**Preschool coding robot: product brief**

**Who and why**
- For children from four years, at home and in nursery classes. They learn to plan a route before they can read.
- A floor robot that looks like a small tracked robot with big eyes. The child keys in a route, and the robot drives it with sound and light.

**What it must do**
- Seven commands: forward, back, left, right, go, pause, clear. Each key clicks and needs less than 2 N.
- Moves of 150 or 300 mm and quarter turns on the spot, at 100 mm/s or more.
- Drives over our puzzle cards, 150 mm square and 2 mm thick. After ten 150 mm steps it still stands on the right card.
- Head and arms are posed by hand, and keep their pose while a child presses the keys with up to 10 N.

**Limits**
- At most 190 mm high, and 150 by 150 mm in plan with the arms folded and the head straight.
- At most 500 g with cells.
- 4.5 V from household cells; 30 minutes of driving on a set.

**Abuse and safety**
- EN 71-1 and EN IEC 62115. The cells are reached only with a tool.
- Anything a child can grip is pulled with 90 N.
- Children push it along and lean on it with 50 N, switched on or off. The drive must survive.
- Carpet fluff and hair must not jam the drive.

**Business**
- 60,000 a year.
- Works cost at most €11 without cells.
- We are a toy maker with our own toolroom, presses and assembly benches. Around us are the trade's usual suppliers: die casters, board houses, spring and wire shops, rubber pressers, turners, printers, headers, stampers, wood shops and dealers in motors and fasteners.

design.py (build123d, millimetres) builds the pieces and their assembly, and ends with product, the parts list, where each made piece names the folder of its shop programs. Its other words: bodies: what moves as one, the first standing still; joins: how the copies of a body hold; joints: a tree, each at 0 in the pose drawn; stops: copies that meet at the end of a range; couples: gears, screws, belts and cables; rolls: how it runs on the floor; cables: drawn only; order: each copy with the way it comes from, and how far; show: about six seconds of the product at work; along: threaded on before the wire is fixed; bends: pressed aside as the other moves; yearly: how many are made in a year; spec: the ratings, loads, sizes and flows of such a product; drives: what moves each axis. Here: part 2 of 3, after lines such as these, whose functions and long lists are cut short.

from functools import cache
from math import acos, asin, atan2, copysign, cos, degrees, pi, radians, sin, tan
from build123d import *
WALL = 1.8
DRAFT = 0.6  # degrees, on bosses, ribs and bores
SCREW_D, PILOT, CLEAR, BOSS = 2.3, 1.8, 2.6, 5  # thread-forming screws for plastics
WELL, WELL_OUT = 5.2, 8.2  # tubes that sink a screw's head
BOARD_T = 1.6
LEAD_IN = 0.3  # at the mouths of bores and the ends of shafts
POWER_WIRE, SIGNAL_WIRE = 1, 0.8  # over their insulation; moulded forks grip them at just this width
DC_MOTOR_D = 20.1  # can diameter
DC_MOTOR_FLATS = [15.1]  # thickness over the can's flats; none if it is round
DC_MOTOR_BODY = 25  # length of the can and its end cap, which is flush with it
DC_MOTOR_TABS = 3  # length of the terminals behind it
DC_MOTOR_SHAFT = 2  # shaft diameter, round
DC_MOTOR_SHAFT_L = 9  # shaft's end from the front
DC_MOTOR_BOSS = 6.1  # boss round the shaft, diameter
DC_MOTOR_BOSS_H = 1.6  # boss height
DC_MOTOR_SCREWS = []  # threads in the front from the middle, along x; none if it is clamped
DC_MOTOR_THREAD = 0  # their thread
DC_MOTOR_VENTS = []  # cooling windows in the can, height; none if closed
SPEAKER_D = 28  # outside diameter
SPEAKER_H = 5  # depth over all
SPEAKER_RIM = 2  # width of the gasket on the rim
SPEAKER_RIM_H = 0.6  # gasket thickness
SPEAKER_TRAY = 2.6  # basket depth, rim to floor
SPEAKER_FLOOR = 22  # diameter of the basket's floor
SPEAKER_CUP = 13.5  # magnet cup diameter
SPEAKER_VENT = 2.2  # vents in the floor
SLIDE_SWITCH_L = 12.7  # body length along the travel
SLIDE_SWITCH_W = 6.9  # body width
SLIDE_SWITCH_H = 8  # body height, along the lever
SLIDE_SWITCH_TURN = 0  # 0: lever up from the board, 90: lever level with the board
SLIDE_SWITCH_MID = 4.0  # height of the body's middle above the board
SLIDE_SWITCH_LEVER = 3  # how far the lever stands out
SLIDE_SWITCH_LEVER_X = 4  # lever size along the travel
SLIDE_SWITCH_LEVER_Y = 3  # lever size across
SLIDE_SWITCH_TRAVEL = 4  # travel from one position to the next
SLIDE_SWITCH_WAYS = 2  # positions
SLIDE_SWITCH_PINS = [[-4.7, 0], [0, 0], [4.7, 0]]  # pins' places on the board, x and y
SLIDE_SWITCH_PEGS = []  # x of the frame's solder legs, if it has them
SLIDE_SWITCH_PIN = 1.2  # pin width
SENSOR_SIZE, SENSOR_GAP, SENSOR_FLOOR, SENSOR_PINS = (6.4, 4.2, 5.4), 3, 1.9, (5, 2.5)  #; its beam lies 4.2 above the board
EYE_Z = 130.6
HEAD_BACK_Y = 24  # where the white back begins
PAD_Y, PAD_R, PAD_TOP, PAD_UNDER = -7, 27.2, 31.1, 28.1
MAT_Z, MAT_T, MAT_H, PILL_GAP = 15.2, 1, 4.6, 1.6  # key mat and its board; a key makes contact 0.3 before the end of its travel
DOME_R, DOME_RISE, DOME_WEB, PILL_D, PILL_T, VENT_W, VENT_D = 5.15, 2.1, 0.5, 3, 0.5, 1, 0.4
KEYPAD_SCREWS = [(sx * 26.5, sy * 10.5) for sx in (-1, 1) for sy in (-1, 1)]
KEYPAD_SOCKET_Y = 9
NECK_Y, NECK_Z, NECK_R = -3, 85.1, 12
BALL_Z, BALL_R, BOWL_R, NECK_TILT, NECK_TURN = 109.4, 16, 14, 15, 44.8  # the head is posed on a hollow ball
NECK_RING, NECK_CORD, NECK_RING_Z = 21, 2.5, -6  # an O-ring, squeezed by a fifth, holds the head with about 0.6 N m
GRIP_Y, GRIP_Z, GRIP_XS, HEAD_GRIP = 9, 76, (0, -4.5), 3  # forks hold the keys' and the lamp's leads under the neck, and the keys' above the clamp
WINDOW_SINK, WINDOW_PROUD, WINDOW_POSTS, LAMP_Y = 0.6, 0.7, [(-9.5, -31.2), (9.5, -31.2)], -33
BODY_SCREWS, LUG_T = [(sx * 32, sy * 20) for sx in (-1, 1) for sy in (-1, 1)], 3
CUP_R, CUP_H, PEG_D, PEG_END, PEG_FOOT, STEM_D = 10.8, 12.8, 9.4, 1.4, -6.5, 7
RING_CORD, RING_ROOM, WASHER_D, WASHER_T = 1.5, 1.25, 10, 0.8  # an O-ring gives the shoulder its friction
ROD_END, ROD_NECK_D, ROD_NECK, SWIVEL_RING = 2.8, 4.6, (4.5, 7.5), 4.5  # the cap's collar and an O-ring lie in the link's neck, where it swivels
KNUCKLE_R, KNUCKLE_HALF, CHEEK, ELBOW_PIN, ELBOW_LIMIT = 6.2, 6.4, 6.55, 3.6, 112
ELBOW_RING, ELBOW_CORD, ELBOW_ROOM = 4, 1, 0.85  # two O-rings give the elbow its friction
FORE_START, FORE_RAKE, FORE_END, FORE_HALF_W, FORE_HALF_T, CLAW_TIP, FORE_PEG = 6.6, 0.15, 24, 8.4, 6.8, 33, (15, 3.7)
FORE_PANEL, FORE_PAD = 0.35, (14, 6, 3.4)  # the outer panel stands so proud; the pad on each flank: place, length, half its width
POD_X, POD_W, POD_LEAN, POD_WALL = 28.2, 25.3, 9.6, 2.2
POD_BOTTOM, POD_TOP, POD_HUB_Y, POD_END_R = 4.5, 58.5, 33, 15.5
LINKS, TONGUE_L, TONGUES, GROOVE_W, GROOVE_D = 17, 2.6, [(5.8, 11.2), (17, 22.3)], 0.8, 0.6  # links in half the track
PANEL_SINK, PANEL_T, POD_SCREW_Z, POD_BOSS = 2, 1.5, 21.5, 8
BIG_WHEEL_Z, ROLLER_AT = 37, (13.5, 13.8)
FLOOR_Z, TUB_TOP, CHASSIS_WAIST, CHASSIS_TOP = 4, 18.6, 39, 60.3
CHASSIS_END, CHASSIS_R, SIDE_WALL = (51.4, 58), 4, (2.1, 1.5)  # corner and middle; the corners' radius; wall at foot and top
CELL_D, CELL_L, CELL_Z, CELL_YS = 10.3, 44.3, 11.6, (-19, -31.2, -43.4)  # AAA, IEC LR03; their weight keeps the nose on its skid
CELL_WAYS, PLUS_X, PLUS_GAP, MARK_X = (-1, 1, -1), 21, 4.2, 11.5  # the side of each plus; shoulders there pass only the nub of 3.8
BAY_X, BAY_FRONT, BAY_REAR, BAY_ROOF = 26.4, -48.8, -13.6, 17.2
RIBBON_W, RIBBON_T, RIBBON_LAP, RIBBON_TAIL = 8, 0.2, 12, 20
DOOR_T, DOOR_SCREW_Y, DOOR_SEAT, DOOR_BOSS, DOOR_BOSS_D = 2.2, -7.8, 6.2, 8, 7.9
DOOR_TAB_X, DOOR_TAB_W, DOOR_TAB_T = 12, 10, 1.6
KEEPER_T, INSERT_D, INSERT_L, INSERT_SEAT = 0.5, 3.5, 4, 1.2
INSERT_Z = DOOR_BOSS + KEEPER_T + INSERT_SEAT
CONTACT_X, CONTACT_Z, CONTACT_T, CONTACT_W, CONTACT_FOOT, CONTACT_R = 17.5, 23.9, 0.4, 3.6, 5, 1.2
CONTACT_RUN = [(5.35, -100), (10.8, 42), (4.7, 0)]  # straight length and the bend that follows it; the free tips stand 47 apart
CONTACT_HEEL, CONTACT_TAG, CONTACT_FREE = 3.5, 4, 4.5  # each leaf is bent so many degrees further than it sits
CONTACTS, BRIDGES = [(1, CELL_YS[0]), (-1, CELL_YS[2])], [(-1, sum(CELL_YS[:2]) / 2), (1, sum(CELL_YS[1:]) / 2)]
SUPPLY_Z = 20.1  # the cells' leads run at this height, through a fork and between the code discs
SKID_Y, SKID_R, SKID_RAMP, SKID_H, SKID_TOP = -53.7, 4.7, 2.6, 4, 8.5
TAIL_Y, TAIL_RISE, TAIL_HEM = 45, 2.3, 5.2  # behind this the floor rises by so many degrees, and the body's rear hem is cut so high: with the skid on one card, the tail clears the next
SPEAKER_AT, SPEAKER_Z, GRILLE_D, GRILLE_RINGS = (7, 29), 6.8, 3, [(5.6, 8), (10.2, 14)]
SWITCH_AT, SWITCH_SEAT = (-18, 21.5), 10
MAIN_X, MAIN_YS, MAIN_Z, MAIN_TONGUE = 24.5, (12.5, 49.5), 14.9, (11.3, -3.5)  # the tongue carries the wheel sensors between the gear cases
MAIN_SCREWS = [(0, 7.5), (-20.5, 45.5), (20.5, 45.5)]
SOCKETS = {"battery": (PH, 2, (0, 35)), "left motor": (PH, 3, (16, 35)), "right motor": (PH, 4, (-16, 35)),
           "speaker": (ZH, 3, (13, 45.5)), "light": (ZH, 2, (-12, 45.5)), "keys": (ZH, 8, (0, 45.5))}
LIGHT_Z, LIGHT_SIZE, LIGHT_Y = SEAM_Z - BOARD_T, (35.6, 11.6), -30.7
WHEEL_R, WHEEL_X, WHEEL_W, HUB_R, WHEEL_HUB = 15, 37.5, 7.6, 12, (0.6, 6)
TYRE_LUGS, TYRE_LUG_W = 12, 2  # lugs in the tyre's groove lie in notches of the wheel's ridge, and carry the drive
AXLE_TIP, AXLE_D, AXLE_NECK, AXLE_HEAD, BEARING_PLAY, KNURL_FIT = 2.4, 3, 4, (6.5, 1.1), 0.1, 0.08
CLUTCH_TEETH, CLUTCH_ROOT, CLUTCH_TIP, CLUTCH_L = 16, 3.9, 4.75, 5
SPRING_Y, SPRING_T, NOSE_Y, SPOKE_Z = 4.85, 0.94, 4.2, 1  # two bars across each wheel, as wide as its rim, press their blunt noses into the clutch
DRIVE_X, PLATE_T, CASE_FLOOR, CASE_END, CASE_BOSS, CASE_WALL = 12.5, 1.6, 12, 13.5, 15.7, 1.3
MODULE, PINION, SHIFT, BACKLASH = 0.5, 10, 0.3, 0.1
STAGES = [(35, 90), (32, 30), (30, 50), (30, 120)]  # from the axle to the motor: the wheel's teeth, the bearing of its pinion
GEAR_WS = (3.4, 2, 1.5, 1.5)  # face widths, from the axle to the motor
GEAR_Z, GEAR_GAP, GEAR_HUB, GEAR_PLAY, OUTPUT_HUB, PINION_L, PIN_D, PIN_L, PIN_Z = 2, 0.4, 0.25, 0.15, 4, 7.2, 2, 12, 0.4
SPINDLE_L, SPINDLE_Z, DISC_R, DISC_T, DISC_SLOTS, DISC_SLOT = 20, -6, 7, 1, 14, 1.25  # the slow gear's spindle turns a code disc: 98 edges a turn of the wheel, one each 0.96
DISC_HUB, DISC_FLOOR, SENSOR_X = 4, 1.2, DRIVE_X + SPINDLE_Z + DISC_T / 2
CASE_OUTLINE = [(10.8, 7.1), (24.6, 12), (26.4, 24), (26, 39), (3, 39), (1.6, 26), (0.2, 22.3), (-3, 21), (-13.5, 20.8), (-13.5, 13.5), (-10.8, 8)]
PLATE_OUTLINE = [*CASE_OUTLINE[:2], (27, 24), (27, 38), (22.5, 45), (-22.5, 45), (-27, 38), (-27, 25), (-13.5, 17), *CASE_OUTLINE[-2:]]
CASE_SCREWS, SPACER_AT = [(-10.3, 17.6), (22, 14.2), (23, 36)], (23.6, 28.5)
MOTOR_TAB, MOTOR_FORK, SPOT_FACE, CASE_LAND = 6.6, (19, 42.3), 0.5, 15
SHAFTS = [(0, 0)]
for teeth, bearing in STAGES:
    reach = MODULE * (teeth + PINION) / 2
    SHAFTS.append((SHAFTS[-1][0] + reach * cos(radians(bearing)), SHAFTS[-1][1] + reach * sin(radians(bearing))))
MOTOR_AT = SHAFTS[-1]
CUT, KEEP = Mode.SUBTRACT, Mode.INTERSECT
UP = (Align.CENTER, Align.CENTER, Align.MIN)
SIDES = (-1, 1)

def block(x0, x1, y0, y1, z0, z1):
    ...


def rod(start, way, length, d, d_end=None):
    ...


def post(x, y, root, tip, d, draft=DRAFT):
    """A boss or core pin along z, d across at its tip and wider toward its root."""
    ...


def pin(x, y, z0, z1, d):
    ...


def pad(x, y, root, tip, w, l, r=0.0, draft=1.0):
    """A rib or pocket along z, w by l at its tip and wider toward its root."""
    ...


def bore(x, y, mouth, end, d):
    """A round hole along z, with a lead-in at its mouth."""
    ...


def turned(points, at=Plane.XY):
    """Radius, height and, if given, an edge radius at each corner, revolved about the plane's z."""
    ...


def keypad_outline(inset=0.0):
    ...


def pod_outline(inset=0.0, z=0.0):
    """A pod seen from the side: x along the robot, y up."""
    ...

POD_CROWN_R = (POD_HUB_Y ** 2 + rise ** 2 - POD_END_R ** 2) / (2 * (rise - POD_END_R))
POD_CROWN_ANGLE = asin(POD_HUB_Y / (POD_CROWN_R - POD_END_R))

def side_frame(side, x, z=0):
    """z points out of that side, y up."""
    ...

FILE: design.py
def make_forearm_half():
    """Two of these, one turned over, close round the link's knuckle."""
    cheek, (x, y) = CHEEK, FORE_PEG
    with BuildPart() as half:
        with BuildSketch():
            with Locations((FORE_END / 2, 0)):
                Rectangle(FORE_END, 2 * FORE_HALF_T)
        extrude(amount=FORE_HALF_W, taper=1.5)
        fillet([e for e in half.edges() if e.center().X > FORE_START and e.center().Z > 1], 3)
        with BuildSketch(Plane.XZ):  # room for the knuckle
            Polygon((-1, 0), (FORE_START + FORE_RAKE, 0), (FORE_START, cheek), (FORE_START + FORE_RAKE, FORE_HALF_W + 1), (-1, FORE_HALF_W + 1), align=None)
        extrude(amount=FORE_HALF_T + 1, both=True, mode=CUT)
        with BuildSketch(Plane.XY.offset(cheek)):
            with Locations(((FORE_END - 3) / 2, 0)):
                Rectangle(FORE_END - 3, 10.4)
            Circle(5.2)
        extrude(amount=FORE_HALF_W - cheek + FORE_PANEL, taper=12)  # cheek and outer panel
        add(pad(FORE_PAD[0], 0, 0, FORE_PAD[2], FORE_PAD[1], 2 * FORE_HALF_T + 0.4, 0.4, 1.5))
        add(turned([(0, 0), (5.3, 0), (5, 2.2, 0.6), (0, 2.2)], Plane((FORE_END - 0.8, 0, 0), x_dir=(0, 0, -1), z_dir=(1, 0, 0))))  # wrist
        with BuildSketch(Plane.XZ):  # one finger of the claw
            with BuildLine():
                ThreePointArc((FORE_END + 0.8, -0.5), (FORE_END + 2.8, 4.6), (CLAW_TIP - 0.6, 6))
                ThreePointArc((CLAW_TIP - 0.6, 6), (CLAW_TIP, 5.3), (CLAW_TIP - 0.6, 4.6))
                ThreePointArc((CLAW_TIP - 0.6, 4.6), (FORE_END + 4.4, 3.2), (FORE_END + 3, -0.5))
                Line((FORE_END + 3, -0.5), (FORE_END + 0.8, -0.5))
            make_face()
        extrude(amount=3.1, both=True)
        split(bisect_by=Plane.XY)
        add(pad((FORE_START + FORE_END) / 2, 0, 0, cheek, FORE_END - FORE_START - 3.6, 2 * FORE_HALF_T - 3.6, 1.5), mode=CUT)
        add([post(x, y, cheek + 0.3, 0, 3.2), post(x, -y, cheek + 0.3, 0, 4), post(x, y, 0, -2.5, 1.9)])  # peg and socket
        add(post(x, -y, 0, 4.5, 1.95), mode=CUT)
        add(turned([(0, 0.2), (ELBOW_PIN / 2, 0.2, 0.5), (ELBOW_PIN / 2, cheek + 0.2), (0, cheek + 0.2)]))  # half the elbow's pin
    return half.part


# ================================================================ track pods; x along the robot, y up, z outward
def leaning(sink=0.0):
    """The pod's outer face, or a plane so far behind it."""
    lean = radians(POD_LEAN)
    return Plane((0, POD_BOTTOM, POD_W), x_dir=(1, 0, 0), z_dir=(0, sin(lean), cos(lean))).offset(-sink)


def behind(sink):
    return leaning(sink).location * block(-150, 150, -150, 150, -100, 0)


def pod_width(y):
    return POD_W - (y - POD_BOTTOM) * tan(radians(POD_LEAN))


CROWN_RUN, END_RUN = POD_CROWN_R * POD_CROWN_ANGLE, POD_END_R * (pi - POD_CROWN_ANGLE)
LINK_PITCH = (CROWN_RUN + END_RUN + POD_HUB_Y) / LINKS
SLIDE_LINKS = (5, 11)  # the links at which the mould's slides meet


def track_point(run):
    """Place and outward angle (from straight up) so far along the track from its top."""
    if run < CROWN_RUN:
        a = run / POD_CROWN_R
        return POD_CROWN_R * sin(a), POD_TOP - POD_CROWN_R * (1 - cos(a)), a
    a = min(POD_CROWN_ANGLE + (run - CROWN_RUN) / POD_END_R, pi)
    return POD_HUB_Y + POD_END_R * sin(a) - max(run - CROWN_RUN - END_RUN, 0), POD_BOTTOM + POD_END_R * (1 + cos(a)), a


def make_pod():
    web = PANEL_SINK + PANEL_T
    grooves, lugs = [], []
    for k in range(LINKS):
        x, y, a = track_point((k + 0.5) * LINK_PITCH)
        draw = Vector((0, 1, 0) if k < SLIDE_LINKS[0] else (1, 0, 0) if k < SLIDE_LINKS[1] else (0, -1, 0))
        face = Plane((x, y, 0), x_dir=(0, 0, 1), z_dir=(sin(a), cos(a), 0))  # its y runs down the track
        edge, g, t = pod_width(y), GROOVE_W / 2, TONGUE_L / 2
        tongues = [(edge - near, edge - far) for near, far in TONGUES if edge - far > 1.2]
        if y < POD_BOTTOM + 1 and x < WHEEL_R + 2:
            tongues = tongues[:1] if edge - TONGUES[0][1] > WHEEL_X + WHEEL_W / 2 + 2 - POD_X else []
        rims = [[(edge + 2, t + e), *[p for near, far in tongues for p in ((near - e, t + e), (near - e, e - t), (far + e, e - t), (far + e, t + e))], (-1, t + e)] for e in (g, -g)]
        groove = face.offset(-GROOVE_D).location * Face(Wire.make_polygon(rims[0] + rims[1][::-1]))
        grooves.append(Solid.extrude(groove, draw * 2.5))
        if y < POD_BOTTOM + POD_END_R - 4:
            for near, far in tongues:
                lug = face.offset(-0.5).location * Face.make_rect(near - far - GROOVE_W - 0.4, TONGUE_L + 0.4, Plane(((near + far) / 2, 0.9, 0)))
                lugs.append(Solid.extrude(lug, draw * (1.1 / draw.dot(face.z_dir))))
    with BuildPart() as pod:  # the track is one moulding with its links in relief; it stands clear of the floor
        extrude(Face(pod_outline()), POD_W + 1, dir=(0, 0, 1))
        add(behind(0), mode=KEEP)
        add(grooves + [g.mirror(Plane.YZ) for g in grooves], mode=CUT)
        add(lugs + [lug.mirror(Plane.YZ) for lug in lugs])
        add(Solid.make_loft([pod_outline(POD_WALL - 0.2, -1), pod_outline(POD_WALL + 0.15, POD_W)], ruled=True) & behind(web + PANEL_T), mode=CUT)
        add(Solid.make_loft([pod_outline(POD_WALL + 0.1, 8), pod_outline(POD_WALL - 0.2, POD_W + 1)], ruled=True) - behind(web), mode=CUT)
        add([pin(side * POD_HUB_Y, POD_SCREW_Z, 0, POD_W, WELL_OUT + 0.4) for side in SIDES], mode=CUT)
        add(block(-13.4, 13.4, 0, POD_BOTTOM + 4, -1, WHEEL_X + WHEEL_W / 2 + 1 - POD_X), mode=CUT)  # the wheel's opening
    return pod.part


def panel_plane(x, y):
    """On the panel's face, straight out from x and y."""
    face = leaning(PANEL_SINK)
    return Plane((x, y, pod_width(y) - PANEL_SINK / cos(radians(POD_LEAN))), x_dir=face.x_dir, z_dir=face.z_dir)


def panel_wells():
    return [post(side * POD_HUB_Y, POD_SCREW_Z, POD_W + 1, POD_BOSS + WALL, WELL) for side in SIDES]


def make_panel():
    def stud(d, h):
        return turned([(0, -0.3), (d / 2, -0.3), (d / 2 - 0.3 * (h + 0.3), h, 0.3), (0, h)])

    def bar(x, y, w, l):
        return pad(x, y, -0.3, 0.7, w, l, 0, 16)

    with BuildPart() as road_wheel:
        add(turned([(0, -0.3), (11.6, -0.3), (11.2, 1.1, 0.4), (10.1, 1.1), (9.8, 2.1, 0.3), (8.9, 2.1), (8.7, 1.4), (4.9, 1.4), (4.6, 2.3, 0.3), (0, 2.3)]))
        for k in range(3):
            add(Rot(0, 0, 120 * k) * pad(0, 6.8, 2, 0.5, 3, 1.1, 0.5, 16), mode=CUT)
    with BuildPart() as sprocket:
        add(turned([(0, -0.3), (16.8, -0.3), (16.4, 1.1, 0.4), (15, 1.1), (14.7, 2.1, 0.3), (13.6, 2.1), (13.35, 1.3), (6.6, 1.3), (6.3, 2.2, 0.3), (4.3, 2.2),
                    (4.1, 1.6), (3.5, 1.6), (3.3, 2.3, 0.3), (0, 2.3)]))
        with PolarLocations(9.9, 8, 22.5), Locations((0, 0, 1.3)):
            add(stud(2.4, 0.8))
    roller = turned([(1.3, 0), (1.3, -0.3), (4.5, -0.3), (3.85, 2, 0.4), (1.9, 2)])
    with BuildPart() as bracket:
        add([bar(0, 0, 8, 1.2), bar(-4.4, 0, 1, 6.4), bar(4.4, 0, 1, 6.4)])
        with GridLocations(8.8, 7.4, 2, 2):
            add(stud(2.4, 0.9))
    with BuildPart() as panel:
        extrude(Face(pod_outline(POD_WALL + 0.25)), POD_W, dir=(0, 0, 1))
        add(behind(PANEL_SINK), mode=KEEP)
        add(behind(PANEL_SINK + PANEL_T), mode=CUT)
        relief = [panel_plane(0, BIG_WHEEL_Z).location * sprocket.part, panel_plane(0, ROLLER_AT[1] - 0.5).location * bracket.part]
        for side in SIDES:
            relief += [panel_plane(side * POD_HUB_Y, POD_SCREW_Z - 0.35).location * road_wheel.part, panel_plane(side * ROLLER_AT[0], ROLLER_AT[1]).location * roller,
                       panel_plane(side * 24.2, 39).location * bracket.part, panel_plane(side * 21.5, 10).location * stud(2.4, 0.9)]
        add(relief)
        add([post(side * POD_HUB_Y, POD_SCREW_Z, POD_W, POD_BOSS - 1, WELL_OUT - 0.1) & behind(PANEL_SINK + 0.5) for side in SIDES])
        add(panel_wells() + [pin(side * POD_HUB_Y, POD_SCREW_Z, 0, POD_W, CLEAR) for side in SIDES], mode=CUT)
        add([post(side * POD_HUB_Y, POD_SCREW_Z, POD_BOSS - 1, POD_BOSS, BOSS + 0.35, 15) for side in SIDES], mode=CUT)  # sockets on the chassis's bosses
    return panel.part


# ================================================================ chassis
def chassis_outline(z, half_w, inset, r=0):
    corner, middle = [y - inset for y in CHASSIS_END]
    arcs = [Edge.make_three_point_arc((-half_w, s * corner, z), (0, s * middle, z), (half_w, s * corner, z)) for s in SIDES]
    face = Face(Wire(arcs + [Edge.make_line((s * half_w, -corner, z), (s * half_w, corner, z)) for s in SIDES]))
    return (face.fillet_2d(r, face.vertices()) if r else face).outer_wire()


def wall_inside(z):
    return POD_X - SIDE_WALL[0] + (SIDE_WALL[0] - SIDE_WALL[1]) * (z - FLOOR_Z - WALL) / (CHASSIS_TOP - FLOOR_Z - WALL)


def chassis_rim():
    """All that lies under the chassis's upper edge: it follows the body, and a slot takes each axle."""
    with BuildPart() as rim:
        with BuildSketch(Plane.YZ):
            Polygon((0, -20), (80, -20), (80, TUB_TOP), (50.6, TUB_TOP), (44.3, CHASSIS_WAIST), (24, CHASSIS_TOP), (4.6, CHASSIS_TOP), (3.7, WHEEL_R - 3.7), (0, WHEEL_R - 3.7), align=None)
            mirror(about=Plane.YZ)
        extrude(amount=60, both=True)
    return rim.part


def door_ear(grow, low, high):
    """It widens from the screw's boss to the door's plate."""
    r, root = DOOR_BOSS_D / 2 + grow - 0.1, BAY_REAR - 0.5
    near, far = r / 2 ** 0.5, r * 2 ** 0.5 + DOOR_SCREW_Y - root
    return Solid.extrude(Face(Wire.make_polygon([(-far, root, low), (far, root, low), (near, DOOR_SCREW_Y + near, low), (-near, DOOR_SCREW_Y + near, low)])), (0, 0, high - low))


def battery_bay():
    with BuildPart() as bay:
        add(pad(0, (BAY_FRONT + BAY_REAR) / 2, FLOOR_Z - 1, BAY_ROOF, 2 * BAY_X, BAY_REAR - BAY_FRONT, 0, DRAFT))
        add([post(0, DOOR_SCREW_Y, FLOOR_Z - 1, DOOR_BOSS + KEEPER_T, DOOR_BOSS_D + 0.7, 2), door_ear(0.3, FLOOR_Z - 1, FLOOR_Z + DOOR_T + 0.1)])
        with BuildSketch(Plane.XY.offset(BAY_ROOF)):  # a plus and a minus in each lane
            for y, way in zip(CELL_YS, CELL_WAYS):
                with Locations((-MARK_X, y), (MARK_X, y)):
                    Rectangle(6, 1.2)
                with Locations((way * MARK_X, y)):
                    Rectangle(1.2, 6)
        extrude(amount=0.4)
    return bay.part


def bay_ribs():
    """Lanes for AAA cells, on which the door rests, parted for the ribbon; at each plus end, two shoulders that keep a reversed cell off the contact."""
    low, part = FLOOR_Z + DOOR_T, RIBBON_W / 2 + 1
    with BuildPart() as ribs:
        add([pad(side * (BAY_X + 0.5 + part) / 2, (a + b) / 2, BAY_ROOF + 0.5, low, BAY_X + 0.5 - part, 1.35, 0, DRAFT) for a, b in zip(CELL_YS, CELL_YS[1:]) for side in SIDES])
        for y, way in zip(CELL_YS, CELL_WAYS):
            lead_in = Pos(way * PLUS_X, y, CELL_Z - 2) * Rot(0, -way * 35, 0) * block(0, -way * 5, -5, 5, -8, 2)
            add([pad(way * (PLUS_X + 3.1), y + side * (PLUS_GAP + 1.3) / 2, BAY_ROOF + 0.5, low + 0.3, 6.1, 1.1, 0, 0.5) - lead_in for side in SIDES])
    return ribs.part


def side_holes(side):
    return [side_frame(side, DRIVE_X, WHEEL_R) * (pin(x, y, CASE_END, CASE_END + 5, CLEAR) + pin(x, y, POD_X - DRIVE_X - SPOT_FACE, CASE_END + 5, 5)) for x, y in CASE_SCREWS[:2]]


def make_chassis():
    floor = FLOOR_Z + WALL
    with BuildPart() as chassis:
        add(Solid.make_loft([chassis_outline(FLOOR_Z, POD_X, 0.25, CHASSIS_R), chassis_outline(CHASSIS_TOP, POD_X, -0.75, CHASSIS_R)], ruled=True))
        add(chassis_rim(), mode=KEEP)
        add(Solid.make_loft([chassis_outline(floor, wall_inside(floor), WALL + 0.25), chassis_outline(CHASSIS_TOP, wall_inside(CHASSIS_TOP), WALL - 0.75)], ruled=True), mode=CUT)
        add(pad(0, (BAY_FRONT + BAY_REAR) / 2, floor - 0.5, TUB_TOP, 2 * POD_X - 2, BAY_REAR - BAY_FRONT + 2.8, 0, DRAFT))
        add([post(0, DOOR_SCREW_Y, floor - 0.5, INSERT_Z + 0.6, 11.6), post(0, DOOR_SCREW_Y, floor, INSERT_Z + INSERT_L + LEAD_IN, 7.4), door_ear(1.8, floor, FLOOR_Z + DOOR_T + WALL)])
        add([pad(side * (POWER_WIRE / 2 + 1.05), BAY_REAR, TUB_TOP, SUPPLY_Z + 2.5, 2, 2, 0, DRAFT) for side in SIDES])  # fork for the cells' leads
        add([post(side * CONTACT_X, y, TUB_TOP, CONTACT_Z, BOSS) for side, y in CONTACTS + BRIDGES])
        add([post(x, y, floor, MAIN_Z, BOSS) for x, y in MAIN_SCREWS] + [pad(0, SKID_Y, floor, SKID_TOP + WALL, 8, 7.2)])
        add(Pos(0, TAIL_Y, FLOOR_Z) * Rot(TAIL_RISE, 0, 0) * block(-40, 40, -5, 20, -5, 0), mode=CUT)  # its rear edge catches the tail
        add(pad(*SWITCH_AT, FLOOR_Z - 0.2, FLOOR_Z + 0.8, SLIDE_SWITCH_LEVER_Y + 3, SLIDE_SWITCH_LEVER_X + SLIDE_SWITCH_TRAVEL + 3, 2, 60), mode=CUT)  # dish for the fingertip
        add(pad(*SWITCH_AT, floor, SWITCH_SEAT, SLIDE_SWITCH_W + 3.1, SLIDE_SWITCH_L + 3.1, 1))
        add(pad(*SWITCH_AT, SWITCH_SEAT, floor, SLIDE_SWITCH_W + 0.25, SLIDE_SWITCH_L + 0.25, 0, DRAFT), mode=CUT)  # takes the finger's force off the switch's pins
        add(turned([(12, floor), (15.6, floor), (15.5, SPEAKER_Z + 2.4), (SPEAKER_D / 2 + 0.2, SPEAKER_Z + 2.4), (SPEAKER_D / 2 + 0.1, SPEAKER_Z), (12, SPEAKER_Z)], Plane((*SPEAKER_AT, 0))))
        for x, y in BODY_SCREWS:
            add(pad(x - (1.5 if x > 0 else -1.5), y, CHASSIS_TOP, CHASSIS_TOP - LUG_T, 7, 6.4, 0, 0) + pin(x, y, CHASSIS_TOP - LUG_T, CHASSIS_TOP, 6.4))
        add([side_frame(side, POD_X) * post(y * POD_HUB_Y, POD_SCREW_Z, -0.5, POD_BOSS, BOSS + 0.2) for side in SIDES for y in SIDES])
        add(battery_bay(), mode=CUT)
        add(bay_ribs())
        add([block(side * (PLUS_X + 0.4), side * (BAY_X - 0.4), y - PLUS_GAP / 2, y + PLUS_GAP / 2, BAY_ROOF, TUB_TOP) for side in SIDES for y in CELL_YS], mode=CUT)  # for the contacts
        add(block(-RIBBON_W / 2 - 0.5, RIBBON_W / 2 + 0.5, BAY_FRONT, BAY_FRONT + 1.2, BAY_ROOF, TUB_TOP), mode=CUT)
        add([pad(side * DOOR_TAB_X, BAY_FRONT - 1, TUB_TOP + 1, floor, DOOR_TAB_W + 0.6, 2.4, 0, DRAFT) for side in SIDES], mode=CUT)  # slots for the door's tabs
        add([block(side * (DRIVE_X - 0.2), side * wall_inside(floor), -6.3, 6.3, FLOOR_Z, floor) for side in SIDES], mode=CUT)  # the gear cases stand in these
        with BuildSketch(Plane.XY.offset(FLOOR_Z)):
            with Locations(SPEAKER_AT):
                Circle(GRILLE_D / 2)
                for radius, count in GRILLE_RINGS:
                    with PolarLocations(radius, count):
                        Circle(GRILLE_D / 2)
            with Locations(SWITCH_AT):
                RectangleRounded(SLIDE_SWITCH_LEVER_Y + 1, SLIDE_SWITCH_LEVER_X + SLIDE_SWITCH_TRAVEL + 1, 0.5)
        extrude(amount=WALL, mode=CUT)
        add([bore(0, DOOR_SCREW_Y, INSERT_Z + INSERT_L + LEAD_IN, INSERT_Z, INSERT_D - KNURL_FIT), pin(0, DOOR_SCREW_Y, 0, INSERT_Z, 2.7)], mode=CUT)  # the insert goes in from above; the screw draws it onto its seat
        add([post(0, SKID_Y, FLOOR_Z, SKID_TOP, BOSS + 0.15), pin(0, SKID_Y, 0, SKID_TOP + WALL, CLEAR)], mode=CUT)
        add([pin(x, y, CHASSIS_TOP - LUG_T, CHASSIS_TOP, CLEAR) for x, y in BODY_SCREWS] + side_holes(-1) + side_holes(1), mode=CUT)
        add([post(x, y, MAIN_Z, floor, PILOT - 0.15) for x, y in MAIN_SCREWS], mode=CUT)
        add([post(side * CONTACT_X, y, CONTACT_Z, BAY_ROOF + 1, PILOT - 0.1) for side, y in CONTACTS + BRIDGES], mode=CUT)
        add([side_frame(side, POD_X) * post(y * POD_HUB_Y, POD_SCREW_Z, POD_BOSS, 0, PILOT - 0.1) for side in SIDES for y in SIDES], mode=CUT)
    return chassis.part


def make_door():
    edge, top, ledge = BAY_FRONT + 0.15, FLOOR_Z + DOOR_T, FLOOR_Z + WALL + 0.05
    with BuildPart() as door:
        add(block(0.15 - BAY_X, BAY_X - 0.15, edge, BAY_REAR - 0.2, FLOOR_Z, top))
        fillet(door.edges().filter_by(Axis.Z), 1)
        add([door_ear(0, FLOOR_Z, top), post(0, DOOR_SCREW_Y, FLOOR_Z, DOOR_BOSS, DOOR_BOSS_D, 2)])
        with BuildSketch(*[Plane.YZ.offset(side * DOOR_TAB_X) for side in SIDES]):  # tabs
            Polygon((edge + 2.8, top), (edge + 1.1, ledge + DOOR_TAB_T), (edge - 1.6, ledge + DOOR_TAB_T), (edge - 1.6, ledge), (edge + 2.8, ledge), align=None)
        extrude(amount=DOOR_TAB_W / 2, both=True)
        with BuildSketch(Plane.YZ):  # the edge is cut back, so that it can swing
            Polygon((edge, FLOOR_Z), (edge + 0.7, FLOOR_Z), (edge, ledge), align=None)
        extrude(amount=BAY_X, both=True, mode=CUT)
        add([post(0, DOOR_SCREW_Y, FLOOR_Z, DOOR_SEAT, 5.5, 2), pin(0, DOOR_SCREW_Y, 0, 12, 2.7)], mode=CUT)
    return door.part


def contact_strip(legs, tag):
    """A foot under one screw, and a leaf for each cell that it meets; y points outward."""
    at, heading, faces = Vector(0, -CONTACT_HEEL, CONTACT_T / 2), 0, ([], [])
    for k, (length, bend) in enumerate(CONTACT_RUN):
        across = lambda a: Vector(0, -sin(radians(a)), cos(radians(a)))
        end = at + Vector(0, cos(radians(heading)), sin(radians(heading))) * (length + CONTACT_HEEL * (k == 0))
        r = (CONTACT_R + CONTACT_T / 2) * (1 if bend > 0 else -1)
        centre = end + across(heading) * r
        for edges, off in zip(faces, (-CONTACT_T / 2, CONTACT_T / 2)):
            edges.append(Edge.make_line(at + across(heading) * off, end + across(heading) * off))
            if bend:
                edges.append(Edge.make_three_point_arc(*[centre - across(heading + bend * f) * (r - off) for f in (0, 0.5, 1)]))
        heading += bend
        at = centre - across(heading) * r
    ends = [Edge.make_line(faces[0][k] @ t, faces[1][k] @ t) for k, t in ((0, 0), (-1, 1))]
    with BuildPart() as strip:
        for x in legs:
            extrude(Pos(x, 0, 0) * Face(Wire(faces[0] + faces[1] + ends)), CONTACT_W / 2, both=True)
        foot = max(legs[-1] + CONTACT_W / 2, CONTACT_FOOT / 2)
        add(block(-foot, foot, -CONTACT_HEEL - tag, CONTACT_HEEL, 0, CONTACT_T))
        add([pin(0, 0, 0, 1, 2.5)] + [pin(0, -CONTACT_HEEL - tag / 2, 0, 1, 1.5)] * bool(tag), mode=CUT)  # for the screw and the lead
    return strip.part


BRIDGE_LEGS = [side * (CELL_YS[0] - CELL_YS[1]) / 2 for side in SIDES]


def make_contact():
    return contact_strip([0], CONTACT_TAG)


def make_bridge():
    return contact_strip(BRIDGE_LEGS, 0)


def make_skid():
    with BuildPart() as skid:
        add(turned([(0, 0), (0.8, 0, 2), (SKID_R - 0.05, SKID_RAMP, 0.6), (SKID_R, SKID_H), (0, SKID_H)]))
        add(post(0, 0, SKID_H, SKID_TOP, BOSS - 0.1))
        add(post(0, 0, SKID_TOP, 1.6, PILOT - 0.1), mode=CUT)
    return skid.part

# ================================================================ wheel drive
def toothed(teeth):
    """Involute teeth of 20 degrees with round roots; the pinions are shifted out, the wheels in by as much."""
    shift, r, pressure = SHIFT if teeth == PINION else -SHIFT, MODULE * teeth / 2, radians(20)
    base, tip, root = r * cos(pressure), r + MODULE * ((0.9 if teeth == PINION else 1) + shift), r - MODULE * (1.25 - shift)

    def half(radius):
        a = acos(min(base / radius, 1))
        return (MODULE * (pi / 2 + 2 * shift * tan(pressure)) - BACKLASH / 2) / (2 * r) + tan(pressure) - pressure - tan(a) + a

    edges = []
    for k in range(teeth):
        at = lambda radius, way, k=k: (radius * cos(2 * pi * k / teeth + way * half(radius)), radius * sin(2 * pi * k / teeth + way * half(radius)))
        gap = (2 * k + 1) * pi / teeth
        edges += [Edge.make_three_point_arc(at(base, way), at(0.6 * base + 0.4 * tip, way), at(tip, way)) for way in SIDES]
        edges += [Edge.make_line(at(tip, -1), at(tip, 1)), Edge.make_three_point_arc(at(base, 1), (root * cos(gap), root * sin(gap)), at(base, -1, k + 1))]
    return Face(Wire(edges))


def make_pinion():
    with BuildPart() as pinion:
        extrude(toothed(PINION), PINION_L, dir=(0, 0, 1))
        add(bore(0, 0, PINION_L, 0, DC_MOTOR_SHAFT - 0.04), mode=CUT)  # a flat ram presses it on until it meets the end of the motor's shaft
    return pinion.part


def gear_z(k):
    """Where the wheel on shaft k begins; shaft 0 is the axle."""
    return GEAR_Z + sum(width + GEAR_GAP for width in GEAR_WS[k + 1:])


def gear_length(k):
    """A wheel with its pinion, which spans the next wheel; shafts 2 and 3 carry the same gear."""
    k = min(k, 2)
    return GEAR_WS[k] + GEAR_GAP + GEAR_WS[k - 1] + 0.1


def compound_gear(k, hole):
    with BuildPart() as gear:
        extrude(toothed(STAGES[k][0]), GEAR_WS[k], dir=(0, 0, 1))
        extrude(toothed(PINION), gear_length(k), dir=(0, 0, 1))
        add(pin(0, 0, -GEAR_HUB, 0, 4))
        add(bore(0, 0, gear_length(k), -GEAR_HUB, hole), mode=CUT)
    return gear.part


def make_fast_gear():
    return compound_gear(2, PIN_D + BEARING_PLAY)


def make_slow_gear():
    return compound_gear(1, PIN_D - 0.04)  # pressed on its spindle, in a nest that sets the depth


OUTPUT_END, OUTPUT_WEB = CASE_FLOOR - GEAR_PLAY - gear_z(0), 2
GEAR_SEAT, CLUTCH_SEAT, HEAD_SEAT = CASE_FLOOR - GEAR_PLAY, WHEEL_X - DRIVE_X + WHEEL_HUB[0] - GEAR_PLAY, WHEEL_X - DRIVE_X + WHEEL_HUB[1] + 0.1  # the axle's shoulders
KNURLS = [(gear_z(0) - OUTPUT_HUB + 0.4, GEAR_SEAT - 0.8), (CLUTCH_SEAT - CLUTCH_L, CLUTCH_SEAT - 0.8)]
AXLE_PROFILE = [(0, 0.2), (AXLE_TIP / 2 - LEAD_IN, 0.2), (AXLE_TIP / 2, 0.2 + LEAD_IN), (AXLE_TIP / 2, GEAR_SEAT - LEAD_IN), (AXLE_D / 2, GEAR_SEAT),
                (AXLE_D / 2, CLUTCH_SEAT - 0.2), (AXLE_D / 2 + 0.2, CLUTCH_SEAT), (AXLE_NECK / 2, CLUTCH_SEAT), (AXLE_NECK / 2, HEAD_SEAT), (AXLE_HEAD[0] / 2, HEAD_SEAT),
                (AXLE_HEAD[0] / 2, HEAD_SEAT + AXLE_HEAD[1] - 0.3), (AXLE_HEAD[0] / 2 - 0.3, HEAD_SEAT + AXLE_HEAD[1]), (0, HEAD_SEAT + AXLE_HEAD[1])]


def make_output_gear():
    with BuildPart() as gear:
        extrude(toothed(STAGES[0][0]), GEAR_WS[0], dir=(0, 0, 1))
        add(post(0, 0, GEAR_WS[0], OUTPUT_WEB, 13), mode=CUT)
        add(post(0, 0, OUTPUT_WEB, OUTPUT_END, 6) + post(0, 0, OUTPUT_WEB, -OUTPUT_HUB, 5.4))
        add(bore(0, 0, OUTPUT_END, -OUTPUT_HUB, AXLE_TIP - KNURL_FIT), mode=CUT)
    return gear.part


def make_axle():
    """It stands on its head on an anvil while clutch and output gear are pressed down to their shoulders; the wheel turns on its neck."""
    # Its knurls stand 0.1 proud: the gear's passes the case's bearing with 0.5 to spare, the clutch's stays outside. They are drawn plain
    with BuildPart() as axle:
        add(turned(AXLE_PROFILE))
    return axle.part


CLUTCH_FLANK = (CLUTCH_TIP * sin(pi / CLUTCH_TEETH), CLUTCH_TIP * cos(pi / CLUTCH_TEETH) - CLUTCH_ROOT)  # run and rise


def make_clutch():
    """A star on the axle. At about 0.14 N m the wheel's noses ride over it: more than the motor gives, and less than the gears bear."""
    with BuildPart() as clutch:
        with BuildSketch() as star:
            Polygon(*[Vector(0, (CLUTCH_ROOT, CLUTCH_TIP)[k % 2]).rotate(Axis.Z, 180 * k / CLUTCH_TEETH) for k in range(2 * CLUTCH_TEETH)], align=None)
            fillet(star.vertices(), 0.25)
        extrude(amount=CLUTCH_L)
        add(bore(0, 0, CLUTCH_L, 0, AXLE_D - KNURL_FIT), mode=CUT)
    return clutch.part


def make_code_disc():
    with BuildPart() as disc:
        with BuildSketch():
            Circle(DISC_R)
            with PolarLocations(DISC_R, DISC_SLOTS):
                SlotOverall(5.2, DISC_SLOT, mode=CUT)
        extrude(amount=DISC_T)
        add([post(0, 0, 0, end, 4.4) for end in (DISC_HUB, -DISC_FLOOR)])
        add(bore(0, 0, DISC_HUB, 0, PIN_D - 0.04), mode=CUT)  # pressed on until the spindle meets the floor
    return disc.part


def drive_outline(points, inset=0.0):
    with BuildSketch() as outline:
        with BuildLine():
            r = points[0][0]
            Polyline((r, 0), *points, (-r, 0))
            ThreePointArc((-r, 0), (0, -r), (r, 0))
        make_face()
        fillet([v for v in outline.vertices() if v.Y > 1], 2.6)
        if inset:
            offset(amount=-inset)
    return outline.face()


def make_gear_case():
    with BuildPart() as room:
        extrude(Pos(0, 0, PLATE_T) * drive_outline(CASE_OUTLINE, CASE_WALL - 0.1), CASE_FLOOR - PLATE_T, taper=DRAFT)
        add([post(x, y, CASE_END, PLATE_T, BOSS - 0.2) for x, y in CASE_SCREWS], mode=CUT)
        add([post(*SHAFTS[k], CASE_END, gear_z(k) + gear_length(k) + GEAR_PLAY, 3.9) for k in (1, 2, 3)], mode=CUT)
    with BuildPart() as case:
        extrude(Pos(0, 0, PLATE_T) * drive_outline(CASE_OUTLINE), CASE_END - PLATE_T, taper=DRAFT)
        add(room.part, mode=CUT)
        add([post(*SHAFTS[k], CASE_END, CASE_BOSS, 6.8) for k in (0, 1)])  # these slide down the slot in the chassis
        add([post(x, y, CASE_END, wall_inside(WHEEL_R + y) - DRIVE_X - 0.02, BOSS) for x, y in CASE_SCREWS[:2]])
        add(rod((0, 0, wall_inside(WHEEL_R) - DRIVE_X - 0.02), (0, wall_inside(1) - wall_inside(0), -1), 1, CASE_LAND, CASE_LAND + 1))  # passes a pull on the wheel to the side wall
        add([bore(*SHAFTS[k], gear_z(k) + gear_length(k) + GEAR_PLAY, PIN_Z + PIN_L, PIN_D - 0.02) for k in (2, 3)], mode=CUT)
        add([bore(*SHAFTS[1], gear_z(1) + gear_length(1) + GEAR_PLAY, SPINDLE_Z + SPINDLE_L + 0.4, PIN_D + BEARING_PLAY), bore(0, 0, CASE_BOSS, 0, AXLE_D + BEARING_PLAY)], mode=CUT)
        add([post(x, y, PLATE_T, 16, PILOT - 0.2) for x, y in CASE_SCREWS], mode=CUT)
    return case.part


def motor_outline(grow):
    with BuildSketch() as outline:
        Circle(DC_MOTOR_D / 2 + grow)
        Rectangle(DC_MOTOR_FLATS[0] + 2 * grow, 30, mode=KEEP)
    return outline.face()


def make_motor_plate():
    """Two of these face each other: each holds its own motor's nose and the other's tail."""
    (x, y), (sx, sy) = MOTOR_AT, SPACER_AT
    ends = {0: gear_z(0) - OUTPUT_HUB - GEAR_PLAY, **{k: gear_z(k) - GEAR_HUB - GEAR_PLAY for k in (1, 2, 3)}}  # of the bosses
    with BuildPart() as plate:
        extrude(drive_outline(PLATE_OUTLINE), PLATE_T)
        for side in SIDES:  # both pockets take the whole section of a 130 motor
            extrude(Pos(side * x, y) * motor_outline(1.5), -3)
            extrude(Pos(side * x, y) * motor_outline(0.1), -3, mode=CUT)
            chamfer(plate.faces().filter_by(Plane.XY).group_by(Axis.Z)[0].sort_by_distance((side * x, y, -3))[0].inner_wires()[0].edges(), LEAD_IN)
        add([post(sx, sy, 0, -2 * DRIVE_X, BOSS), post(*SHAFTS[2], 0, -1, 3.9)])
        add([post(*SHAFTS[k], PLATE_T, ends[k], d) for k, d in enumerate((5.6, 4.2, 3.9))])
        add([pad(side * MOTOR_FORK[0], MOTOR_FORK[1] + way * (POWER_WIRE / 2 + 0.8), PLATE_T, PLATE_T + 3.6, 2, 1.5, 0, DRAFT) for side in SIDES for way in SIDES])  # forks for the leads
        add([bore(*SHAFTS[k], ends[k], floor, d) for k, (floor, d) in enumerate(((0, AXLE_TIP + BEARING_PLAY), (0, PIN_D + BEARING_PLAY), (PIN_Z - 0.1, PIN_D + 0.05), (0, PIN_D + 0.05)))], mode=CUT)  # the motor's face shuts the last
        add([pin(x, y, 0, 3, DC_MOTOR_BOSS + 0.1), pin(-x, y, 0, 3, DC_MOTOR_BOSS + 0.3)], mode=CUT)
        add(block(-x - 1.8, -x + 1.8, y - MOTOR_TAB - 1.4, 50, -3, PLATE_T), mode=CUT)  # the terminals' slot is open at the edge, so that a motor goes in with its leads and plug on
        add([pin(u, v, 0, 3, CLEAR) for u, v in (*CASE_SCREWS, (-sx, sy))], mode=CUT)
        add([post(sx, sy, -2 * DRIVE_X, 8 - 2 * DRIVE_X, PILOT - 0.1), post(sx, sy, PLATE_T, 9.2 - 2 * DRIVE_X, 2.2)], mode=CUT)
    return plate.part


def tyre_lugs(play=0.0):
    half = TYRE_LUG_W / 2 + play
    return [block(HUB_R + 0.05, HUB_R + 1.5, -half, half, -1.5, 1.5).rotate(Axis.Z, 360 * (k + 0.5) / TYRE_LUGS) for k in range(TYRE_LUGS)]


def make_wheel():
    """Rim, one spoke across it with the hub, and two spring bars beside that. It is drawn engaged, and turns with its axle"""
    h, high, (run, rise), tip = WHEEL_W / 2, SPOKE_Z, CLUTCH_FLANK, CLUTCH_ROOT - 0.05
    with BuildPart() as wheel:  # the ridge keeps the tyre on
        add(turned([(HUB_R - 1.5, h), (HUB_R - 0.05, h), (HUB_R, 1), (HUB_R + 0.7, 0.8), (HUB_R + 0.7, -0.8), (HUB_R, -1), (HUB_R - 0.05, -h), (HUB_R - 1.5, -h), (HUB_R - 1.6, high)]))
        add(tyre_lugs(0.05), mode=CUT)
        add(pad(0, 0, high, h, 2 * HUB_R, 5.8) & pin(0, 0, high, h, 2 * HUB_R - 1))
        add([post(0, 0, high, end, 6.8) for end in WHEEL_HUB])
        for end in (-h, h):
            with BuildSketch(Plane.XY.offset(high)) as bars:
                with Locations((0, SPRING_Y + SPRING_T / 2)):
                    Rectangle(2 * HUB_R, SPRING_T)
                if end < high:  # the noses lie on the clutch's side of the spoke
                    foot, flat = [(y - tip) * run / rise for y in (SPRING_Y, NOSE_Y)]
                    Polygon((-foot, SPRING_Y), (-flat, NOSE_Y), (flat, NOSE_Y), (foot, SPRING_Y), align=None)
                    fillet(bars.vertices().group_by(Axis.Y)[0], 0.15)
                Circle(HUB_R - 0.5, mode=KEEP)
                mirror(about=Plane.XZ)
            extrude(amount=end - high, taper=DRAFT)
        add(bore(0, 0, WHEEL_HUB[1], 0, AXLE_NECK + BEARING_PLAY), mode=CUT)
    return wheel.part


def make_tyre():
    h, r = WHEEL_W / 2, HUB_R - 0.15  # stretched on
    with BuildPart() as tyre:
        add(turned([(r, h), (WHEEL_R, h, 1.2), (WHEEL_R, -h, 1.2), (r, -h), (r, -1.1), (r + 0.8, -0.85), (r + 0.8, 0.85), (r, 1.1)]))
        add(tyre_lugs())
        with BuildSketch():
            with PolarLocations(WHEEL_R + 0.2, 36, 5):
                Circle(0.6)
        extrude(amount=h, both=True, mode=CUT)
    return tyre.part


# ================================================================ boards, bare
def socket_pins(name, at=None):
    (pitch, *_), ways, (x, y) = *SOCKETS[name][:2], at or SOCKETS[name][2]
    return [(x + pitch * (k - (ways - 1) / 2), y) for k in range(ways)]


def socket_holes(name, at=None):
    return [(spot, SOCKETS[name][0][-1]) for spot in socket_pins(name, at)]


def sensor_pins(x):
    return [(x + u * SENSOR_PINS[0] / 2, v * SENSOR_PINS[1] / 2) for u, v in ((-1, 1), (-1, -1), (1, -1), (1, 1))]


def bare_board(outline, screws, leads):
    with BuildPart() as board:
        extrude(outline, BOARD_T, dir=(0, 0, 1))
        add([pin(x, y, 0, BOARD_T, CLEAR) for x, y in screws] + [pin(x, y, 0, BOARD_T, d) for (x, y), d in leads], mode=CUT)
    return board.part


def main_outline():
    (front, rear), (tongue, tip) = MAIN_YS, MAIN_TONGUE
    with BuildSketch() as outline:
        Polygon((0, tip), (tongue, tip), (tongue, front), (MAIN_X, front), (MAIN_X, rear), (0, rear), align=None)
        mirror(about=Plane.YZ)
        fillet([v for v in outline.vertices() if abs(v.X) > 1], 1.5)
    return outline.face()


SWITCH_PINS = [(SWITCH_AT[0], SWITCH_AT[1] + along) for along, _ in SLIDE_SWITCH_PINS]
LAMP_PINS = [(side * 1.27, LAMP_Y) for side in SIDES]
LIGHT_LEADS = [(GRIP_XS[1] + side * 1.25, LIGHT_Y + 3.3) for side in SIDES]


def make_main_board():
    holes = [hole for name in SOCKETS for hole in socket_holes(name)] + [(p, 0.8) for side in SIDES for p in sensor_pins(side * SENSOR_X)]
    return bare_board(main_outline(), MAIN_SCREWS, holes + [(p, 1.6) for p in SWITCH_PINS])


def make_keypad_board():
    return bare_board(keypad_outline(), KEYPAD_SCREWS, socket_holes("keys", (0, KEYPAD_SOCKET_Y)))


def light_outline():
    with BuildSketch() as outline:
        with Locations((0, LIGHT_Y)):
            RectangleRounded(*LIGHT_SIZE, 2)
    return outline.face()


def make_light_board():
    return bare_board(light_outline(), WINDOW_POSTS, [(p, 0.9) for p in LAMP_PINS + LIGHT_LEADS])


# ================================================================ bought parts
def tapping_screw(length):
    r = SCREW_D / 2
    with BuildPart() as screw:
        add(turned([(0, -length), (0.25, -length), (r, 1.84 - length), (r, 0), (2.2, 0), (2.2, 1.1), (1.45, 1.9), (0, 1.9)]))
        for turn in (0, 90):
            add(pad(0, 0, 2, 0.7, 1.2, 0.45, 0, 0).rotate(Axis.Z, turn), mode=CUT)
    return screw.part


def make_short_screw():
    return tapping_screw(6)


def make_screw():
    return tapping_screw(8)


def make_door_screw():
    with BuildPart() as screw:
        add(turned([(0, -8), (0.95, -8), (1.25, -7.7), (1.25, 0), (2.5, 0), (2.5, 0.94), (1.45, 2.1), (0, 2.1)]))
        for turn in (0, 90):
            add(pad(0, 0, 2.2, 0.8, 2.2, 0.55, 0, 0).rotate(Axis.Z, turn), mode=CUT)
    return screw.part


def make_insert():
    # A heat-set insert, drawn at the root of its knurls, which stand 0.2 proud and melt into the boss
    with BuildPart() as insert:
        add(turned([(1.25, 0), (INSERT_D / 2, 0), (INSERT_D / 2, -INSERT_L), (1.25, -INSERT_L)]))
    return insert.part


def make_keeper():
    # It keeps the screw in the open door. Its bore springs onto the thread, and is drawn plain, as wide as the thread
    with BuildPart() as keeper:
        add(turned([(1.25, 0), (3, 0), (3, KEEPER_T), (1.25, KEEPER_T)]))
    return keeper.part


def make_washer():
    with BuildPart() as washer:
        add(turned([(1.35, 0), (WASHER_D / 2, 0), (WASHER_D / 2, WASHER_T), (1.35, WASHER_T)]))
    return washer.part


def o_ring(bore, cord):
    with BuildPart() as ring:
        Torus((bore + cord) / 2, cord / 2)
    return ring.part


def make_neck_ring():
    return o_ring(NECK_RING, NECK_CORD)


def make_friction_ring():
    return o_ring(STEM_D, RING_CORD)


def make_elbow_ring():
    return o_ring(ELBOW_RING, ELBOW_CORD)


def make_swivel_ring():
    return o_ring(SWIVEL_RING, ELBOW_CORD)


def parallel_pin(length):
    with BuildPart() as dowel:
        Cylinder(PIN_D / 2, length, align=UP)
        chamfer(dowel.edges().filter_by(GeomType.CIRCLE), 0.2)
    return dowel.part


def make_gear_pin():
    return parallel_pin(PIN_L)


def make_spindle():
    return parallel_pin(SPINDLE_L)


def make_pill():
    with BuildPart() as pill:
        Cylinder(PILL_D / 2, PILL_T, align=UP)
    return pill.part


def make_ribbon():
    """Glued on top of the bay, it runs through the roof and round the cells; a pull on its tail tips them out."""
    t, slot, door = RIBBON_T / 2, BAY_FRONT + 0.6, FLOOR_Z + DOOR_T
    with BuildPart() as ribbon:
        with BuildSketch(Plane.YZ):
            with BuildLine():
                FilletPolyline((slot + RIBBON_LAP, TUB_TOP + t), (slot, TUB_TOP + t), (slot, BAY_ROOF - t), (BAY_REAR - t, BAY_ROOF - t), (BAY_REAR - t, door + t), (BAY_REAR - RIBBON_TAIL, door + t), radius=0.6)
                offset(amount=t, side=Side.BOTH)
            make_face()
        extrude(amount=RIBBON_W / 2, both=True)
    return ribbon.part


def make_wheel_sensor():
    with BuildPart() as sensor:
        Box(*SENSOR_SIZE, align=UP)
        with Locations((0, 0, SENSOR_FLOOR)):
            Box(SENSOR_GAP, *SENSOR_SIZE[1:], align=UP, mode=CUT)
        add([pin(x, y, -3, 0, 0.5) for x, y in sensor_pins(0)])
    return sensor.part


def make_cell():
    r = CELL_D / 2
    with BuildPart() as cell:
        add(turned([(0, 0), (r - 0.4, 0), (r, 0.5), (r, 42.6), (r - 0.4, 43.1), (1.85, 43.1), (1.85, CELL_L), (0, CELL_L)]))
    return cell.part


def dc_motor_helper(width, top, length):
    with BuildSketch(Plane.XY.offset(top)) as outline:
        Circle(width / 2)
        for flats in DC_MOTOR_FLATS:
            Rectangle(width + 1, flats + width - DC_MOTOR_D, mode=Mode.INTERSECT)
    return extrude(outline.sketch, -length)


def make_dc_motor_motor():
    top = Align.CENTER, Align.CENTER, Align.MAX
    with BuildPart() as motor:
        add(dc_motor_helper(DC_MOTOR_D, 0, DC_MOTOR_BODY))
        fillet(motor.faces().sort_by(Axis.Z)[-1].edges(), 0.9)  # the can is drawn from sheet
        Cylinder(DC_MOTOR_BOSS / 2, DC_MOTOR_BOSS_H, align=(Align.CENTER, Align.CENTER, Align.MIN))
        Cylinder(DC_MOTOR_SHAFT / 2 + 0.02, 2 * DC_MOTOR_BOSS_H + 2, mode=Mode.SUBTRACT)
        with Locations((0, 0, -DC_MOTOR_BODY)):
            Cylinder(DC_MOTOR_BOSS / 2, DC_MOTOR_TABS / 2, align=top)  # rear bearing
        with Locations((-DC_MOTOR_D * 0.33, 0, -DC_MOTOR_BODY), (DC_MOTOR_D * 0.33, 0, -DC_MOTOR_BODY)):
            Box(0.4, DC_MOTOR_D * 0.1, DC_MOTOR_TABS, align=top)  # terminals
        for x in DC_MOTOR_SCREWS:
            with Locations((x, 0, 0)):
                Cylinder(DC_MOTOR_THREAD / 2, 6, mode=Mode.SUBTRACT)
        for high in DC_MOTOR_VENTS:
            with Locations((0, DC_MOTOR_D / 2, -high), (0, -DC_MOTOR_D / 2, -high)):
                Box(DC_MOTOR_D * 0.35, 4, high, mode=Mode.SUBTRACT)
    return motor.part


def make_dc_motor_shaft():
    with BuildPart() as shaft:
        with Locations((0, 0, -DC_MOTOR_BOSS_H - 0.9)):
            Cylinder(DC_MOTOR_SHAFT / 2, DC_MOTOR_SHAFT_L + DC_MOTOR_BOSS_H + 0.9, align=(Align.CENTER, Align.CENTER, Align.MIN))
        chamfer(shaft.edges().group_by(Axis.Z)[-1], 0.2)
    return shaft.part


def make_speaker_basket():
    a, b, g = SPEAKER_D / 2 - SPEAKER_RIM - 0.8, SPEAKER_FLOOR / 2, -SPEAKER_RIM_H
    with BuildPart() as basket:
        with BuildSketch(Plane.XZ):  # 0.5 mm sheet, pressed to a tray with a flat rim
            with BuildLine():
                Polyline((0, -SPEAKER_TRAY), (b, -SPEAKER_TRAY), (a, g), (SPEAKER_D / 2, g), (SPEAKER_D / 2, g - 0.5), (a + 0.5, g - 0.5), (b + 0.4, -SPEAKER_TRAY - 0.5), (0, -SPEAKER_TRAY - 0.5), close=True)
            make_face()
        revolve(axis=Axis.Z)
        with PolarLocations((SPEAKER_CUP + SPEAKER_FLOOR) / 4, 6):
            Cylinder(SPEAKER_VENT / 2, 100, mode=Mode.SUBTRACT)
        with Locations((0, 0, -SPEAKER_H)):
            Cylinder(SPEAKER_CUP / 2, SPEAKER_H - SPEAKER_TRAY, align=(Align.CENTER, Align.CENTER, Align.MIN))  # the magnet in its cup
        fillet(basket.edges().group_by(Axis.Z)[0], 0.5)
    return basket.part


def make_speaker_cone():
    a, g, c = SPEAKER_D / 2 - SPEAKER_RIM, -SPEAKER_RIM_H, SPEAKER_CUP * 0.36
    roll, low = 0.07 * SPEAKER_D, -SPEAKER_TRAY + 0.6
    with BuildPart() as cone:
        with BuildSketch(Plane.XZ):  # rim, roll, cone and dome: one curve drawn twice, 0.25 mm apart
            with BuildLine():
                for up in (0, 0.25):
                    Line((a - 0.02, g + up), (a - 0.8, g + up))
                    ThreePointArc((a - 0.8, g + up), (a - 0.8 - roll / 2, g + up + 0.1 * roll), (a - 0.8 - roll, g + up))
                    Line((a - 0.8 - roll, g + up), (c, low + up))
                    ThreePointArc((c, low + up), (c / 2, low + up + 0.19 * c), (0, low + up + 0.25 * c))
                Line((a - 0.02, g), (a - 0.02, g + 0.25))
                Line((0, low + 0.25 * c), (0, low + 0.25 * c + 0.25))
            make_face()
        revolve(axis=Axis.Z)
    return cone.part


def make_speaker_gasket():
    with BuildPart() as gasket:
        Cylinder(SPEAKER_D / 2, SPEAKER_RIM_H, align=(Align.CENTER, Align.CENTER, Align.MAX))
        Cylinder(SPEAKER_D / 2 - SPEAKER_RIM, SPEAKER_RIM_H, align=(Align.CENTER, Align.CENTER, Align.MAX), mode=Mode.SUBTRACT)
    return gasket.part


def make_speaker_terminals():
    wide = (SPEAKER_FLOOR - SPEAKER_CUP) / 2 - 0.6
    with BuildPart() as terminals:
        with Locations((0, -(SPEAKER_FLOOR + SPEAKER_CUP) / 4, -SPEAKER_TRAY - 0.5)):
            Box(SPEAKER_CUP * 0.38, wide, 0.6, align=(Align.CENTER, Align.CENTER, Align.MAX))
        with Locations((-SPEAKER_CUP * 0.1, -(SPEAKER_FLOOR + SPEAKER_CUP) / 4, -SPEAKER_TRAY - 1.1), (SPEAKER_CUP * 0.1, -(SPEAKER_FLOOR + SPEAKER_CUP) / 4, -SPEAKER_TRAY - 1.1)):
            Cylinder(min(wide, SPEAKER_CUP * 0.2) * 0.4, 0.2, align=(Align.CENTER, Align.CENTER, Align.MAX))  # solder
    return terminals.part


def make_slide_switch_body():
    run = SLIDE_SWITCH_TRAVEL * (SLIDE_SWITCH_WAYS - 1)
    with BuildPart() as body:
        with Locations(Location((0, 0, SLIDE_SWITCH_MID), (SLIDE_SWITCH_TURN, 0, 0))):
            Box(SLIDE_SWITCH_L - 0.4, SLIDE_SWITCH_W - 0.4, SLIDE_SWITCH_H)  # base
            with Locations((0, 0, 0.4)):
                Box(SLIDE_SWITCH_L, SLIDE_SWITCH_W, SLIDE_SWITCH_H - 0.8)  # steel frame folded round it
            with Locations((0, 0, SLIDE_SWITCH_H / 2)):
                Box(SLIDE_SWITCH_LEVER_X + run + 0.2, SLIDE_SWITCH_LEVER_Y + 0.2, 2, mode=Mode.SUBTRACT)
        with Locations(*[(x, y, -1.2) for x, y in SLIDE_SWITCH_PINS]):
            Box(SLIDE_SWITCH_PIN, 0.4, 4)
        for x in SLIDE_SWITCH_PEGS:
            with Locations((x, 0, -1)):
                Box(0.3, 1.1, 4)
    return body.part


def make_slide_switch_lever():
    with BuildPart() as lever:  # drawn at the -x end of its travel
        with Locations(Location((-SLIDE_SWITCH_TRAVEL * (SLIDE_SWITCH_WAYS - 1) / 2, 0, SLIDE_SWITCH_MID), (SLIDE_SWITCH_TURN, 0, 0))):
            with Locations((0, 0, SLIDE_SWITCH_H / 2 - 0.95)):
                Box(SLIDE_SWITCH_LEVER_X, SLIDE_SWITCH_LEVER_Y, SLIDE_SWITCH_LEVER + 0.95, align=(Align.CENTER, Align.CENTER, Align.MIN))
    return lever.part


def socket(name):
    (_, end, back, front, high, _, _), pins = SOCKETS[name][0], socket_pins(name, (0, 0))
    half = pins[-1][0] + end
    with BuildPart() as header:
        add(block(-half, half, -back, front, 0, high))
        add([block(0.5 - half, half - 0.5, 0.5 - back, front - 0.5, 1.5, high), block(-0.6, 0.6, -back, 0, 1.5, high)], mode=CUT)  # with its keyway
        add([pin(x, y, -3.2, 0, 0.5) for x, y in pins])
    return header.part


def plug(name):
    _, end, back, front, high, top, _ = SOCKETS[name][0]
    half = socket_pins(name, (0, 0))[-1][0] + end
    with BuildPart() as housing:
        add([block(0.49 - half, half - 0.49, 0.49 - back, front - 0.49, 1.5, top), block(-0.5, 0.5, -back, 0, 2, top), block(-half, half, -back, front, high + 0.5, top)])
    return housing.part


def make_socket():
    return socket("battery")


def make_plug():
    return plug("battery")


def make_left_motor_socket():
    return socket("left motor")


def make_left_motor_plug():
    return plug("left motor")


def make_right_motor_socket():
    return socket("right motor")


def make_right_motor_plug():
    return plug("right motor")


def make_speaker_socket():
    return socket("speaker")


def make_speaker_plug():
    return plug("speaker")


def make_lamp_socket():
    return socket("light")


def make_lamp_plug():
    return plug("light")


def make_wide_socket():
    return socket("keys")


def make_wide_plug():
    return plug("keys")


def make_lamp():
    with BuildPart() as lamp:
        add(turned([(0, 0), (1.9, 0), (1.9, 1), (1.5, 1), (1.5, 5.2, 1.45), (0, 5.2)]))
        add([block(side * 1.27 - 0.25, side * 1.27 + 0.25, -0.25, 0.25, -3, 0) for side in SIDES])
    return lamp.part


# ================================================================ places
OVER = Rot(180, 0, 0)
HEAD, BALL = Pos(0, 0, EYE_Z), Pos(0, NECK_Y, BALL_Z)
KEYPAD = Pos(0, PAD_Y, EYE_Z)
HEAD_BACK = Plane((0, HEAD_BACK_Y, EYE_Z), x_dir=(-1, 0, 0), z_dir=(0, 1, 0)).location
MAIN_TOP = MAIN_Z + BOARD_T
SWITCH = Pos(*SWITCH_AT, MAIN_Z) * Rot(0, 0, 90) * OVER
SPEAKER = Pos(*SPEAKER_AT, SPEAKER_Z) * OVER
KEYPAD_SOCKET = KEYPAD * Pos(0, KEYPAD_SOCKET_Y, MAT_Z - BOARD_T) * OVER
on_board = {name: Pos(*at, MAIN_TOP) for name, (_, _, at) in SOCKETS.items()}
drive = {side: side_frame(side, DRIVE_X, WHEEL_R) for side in SIDES}
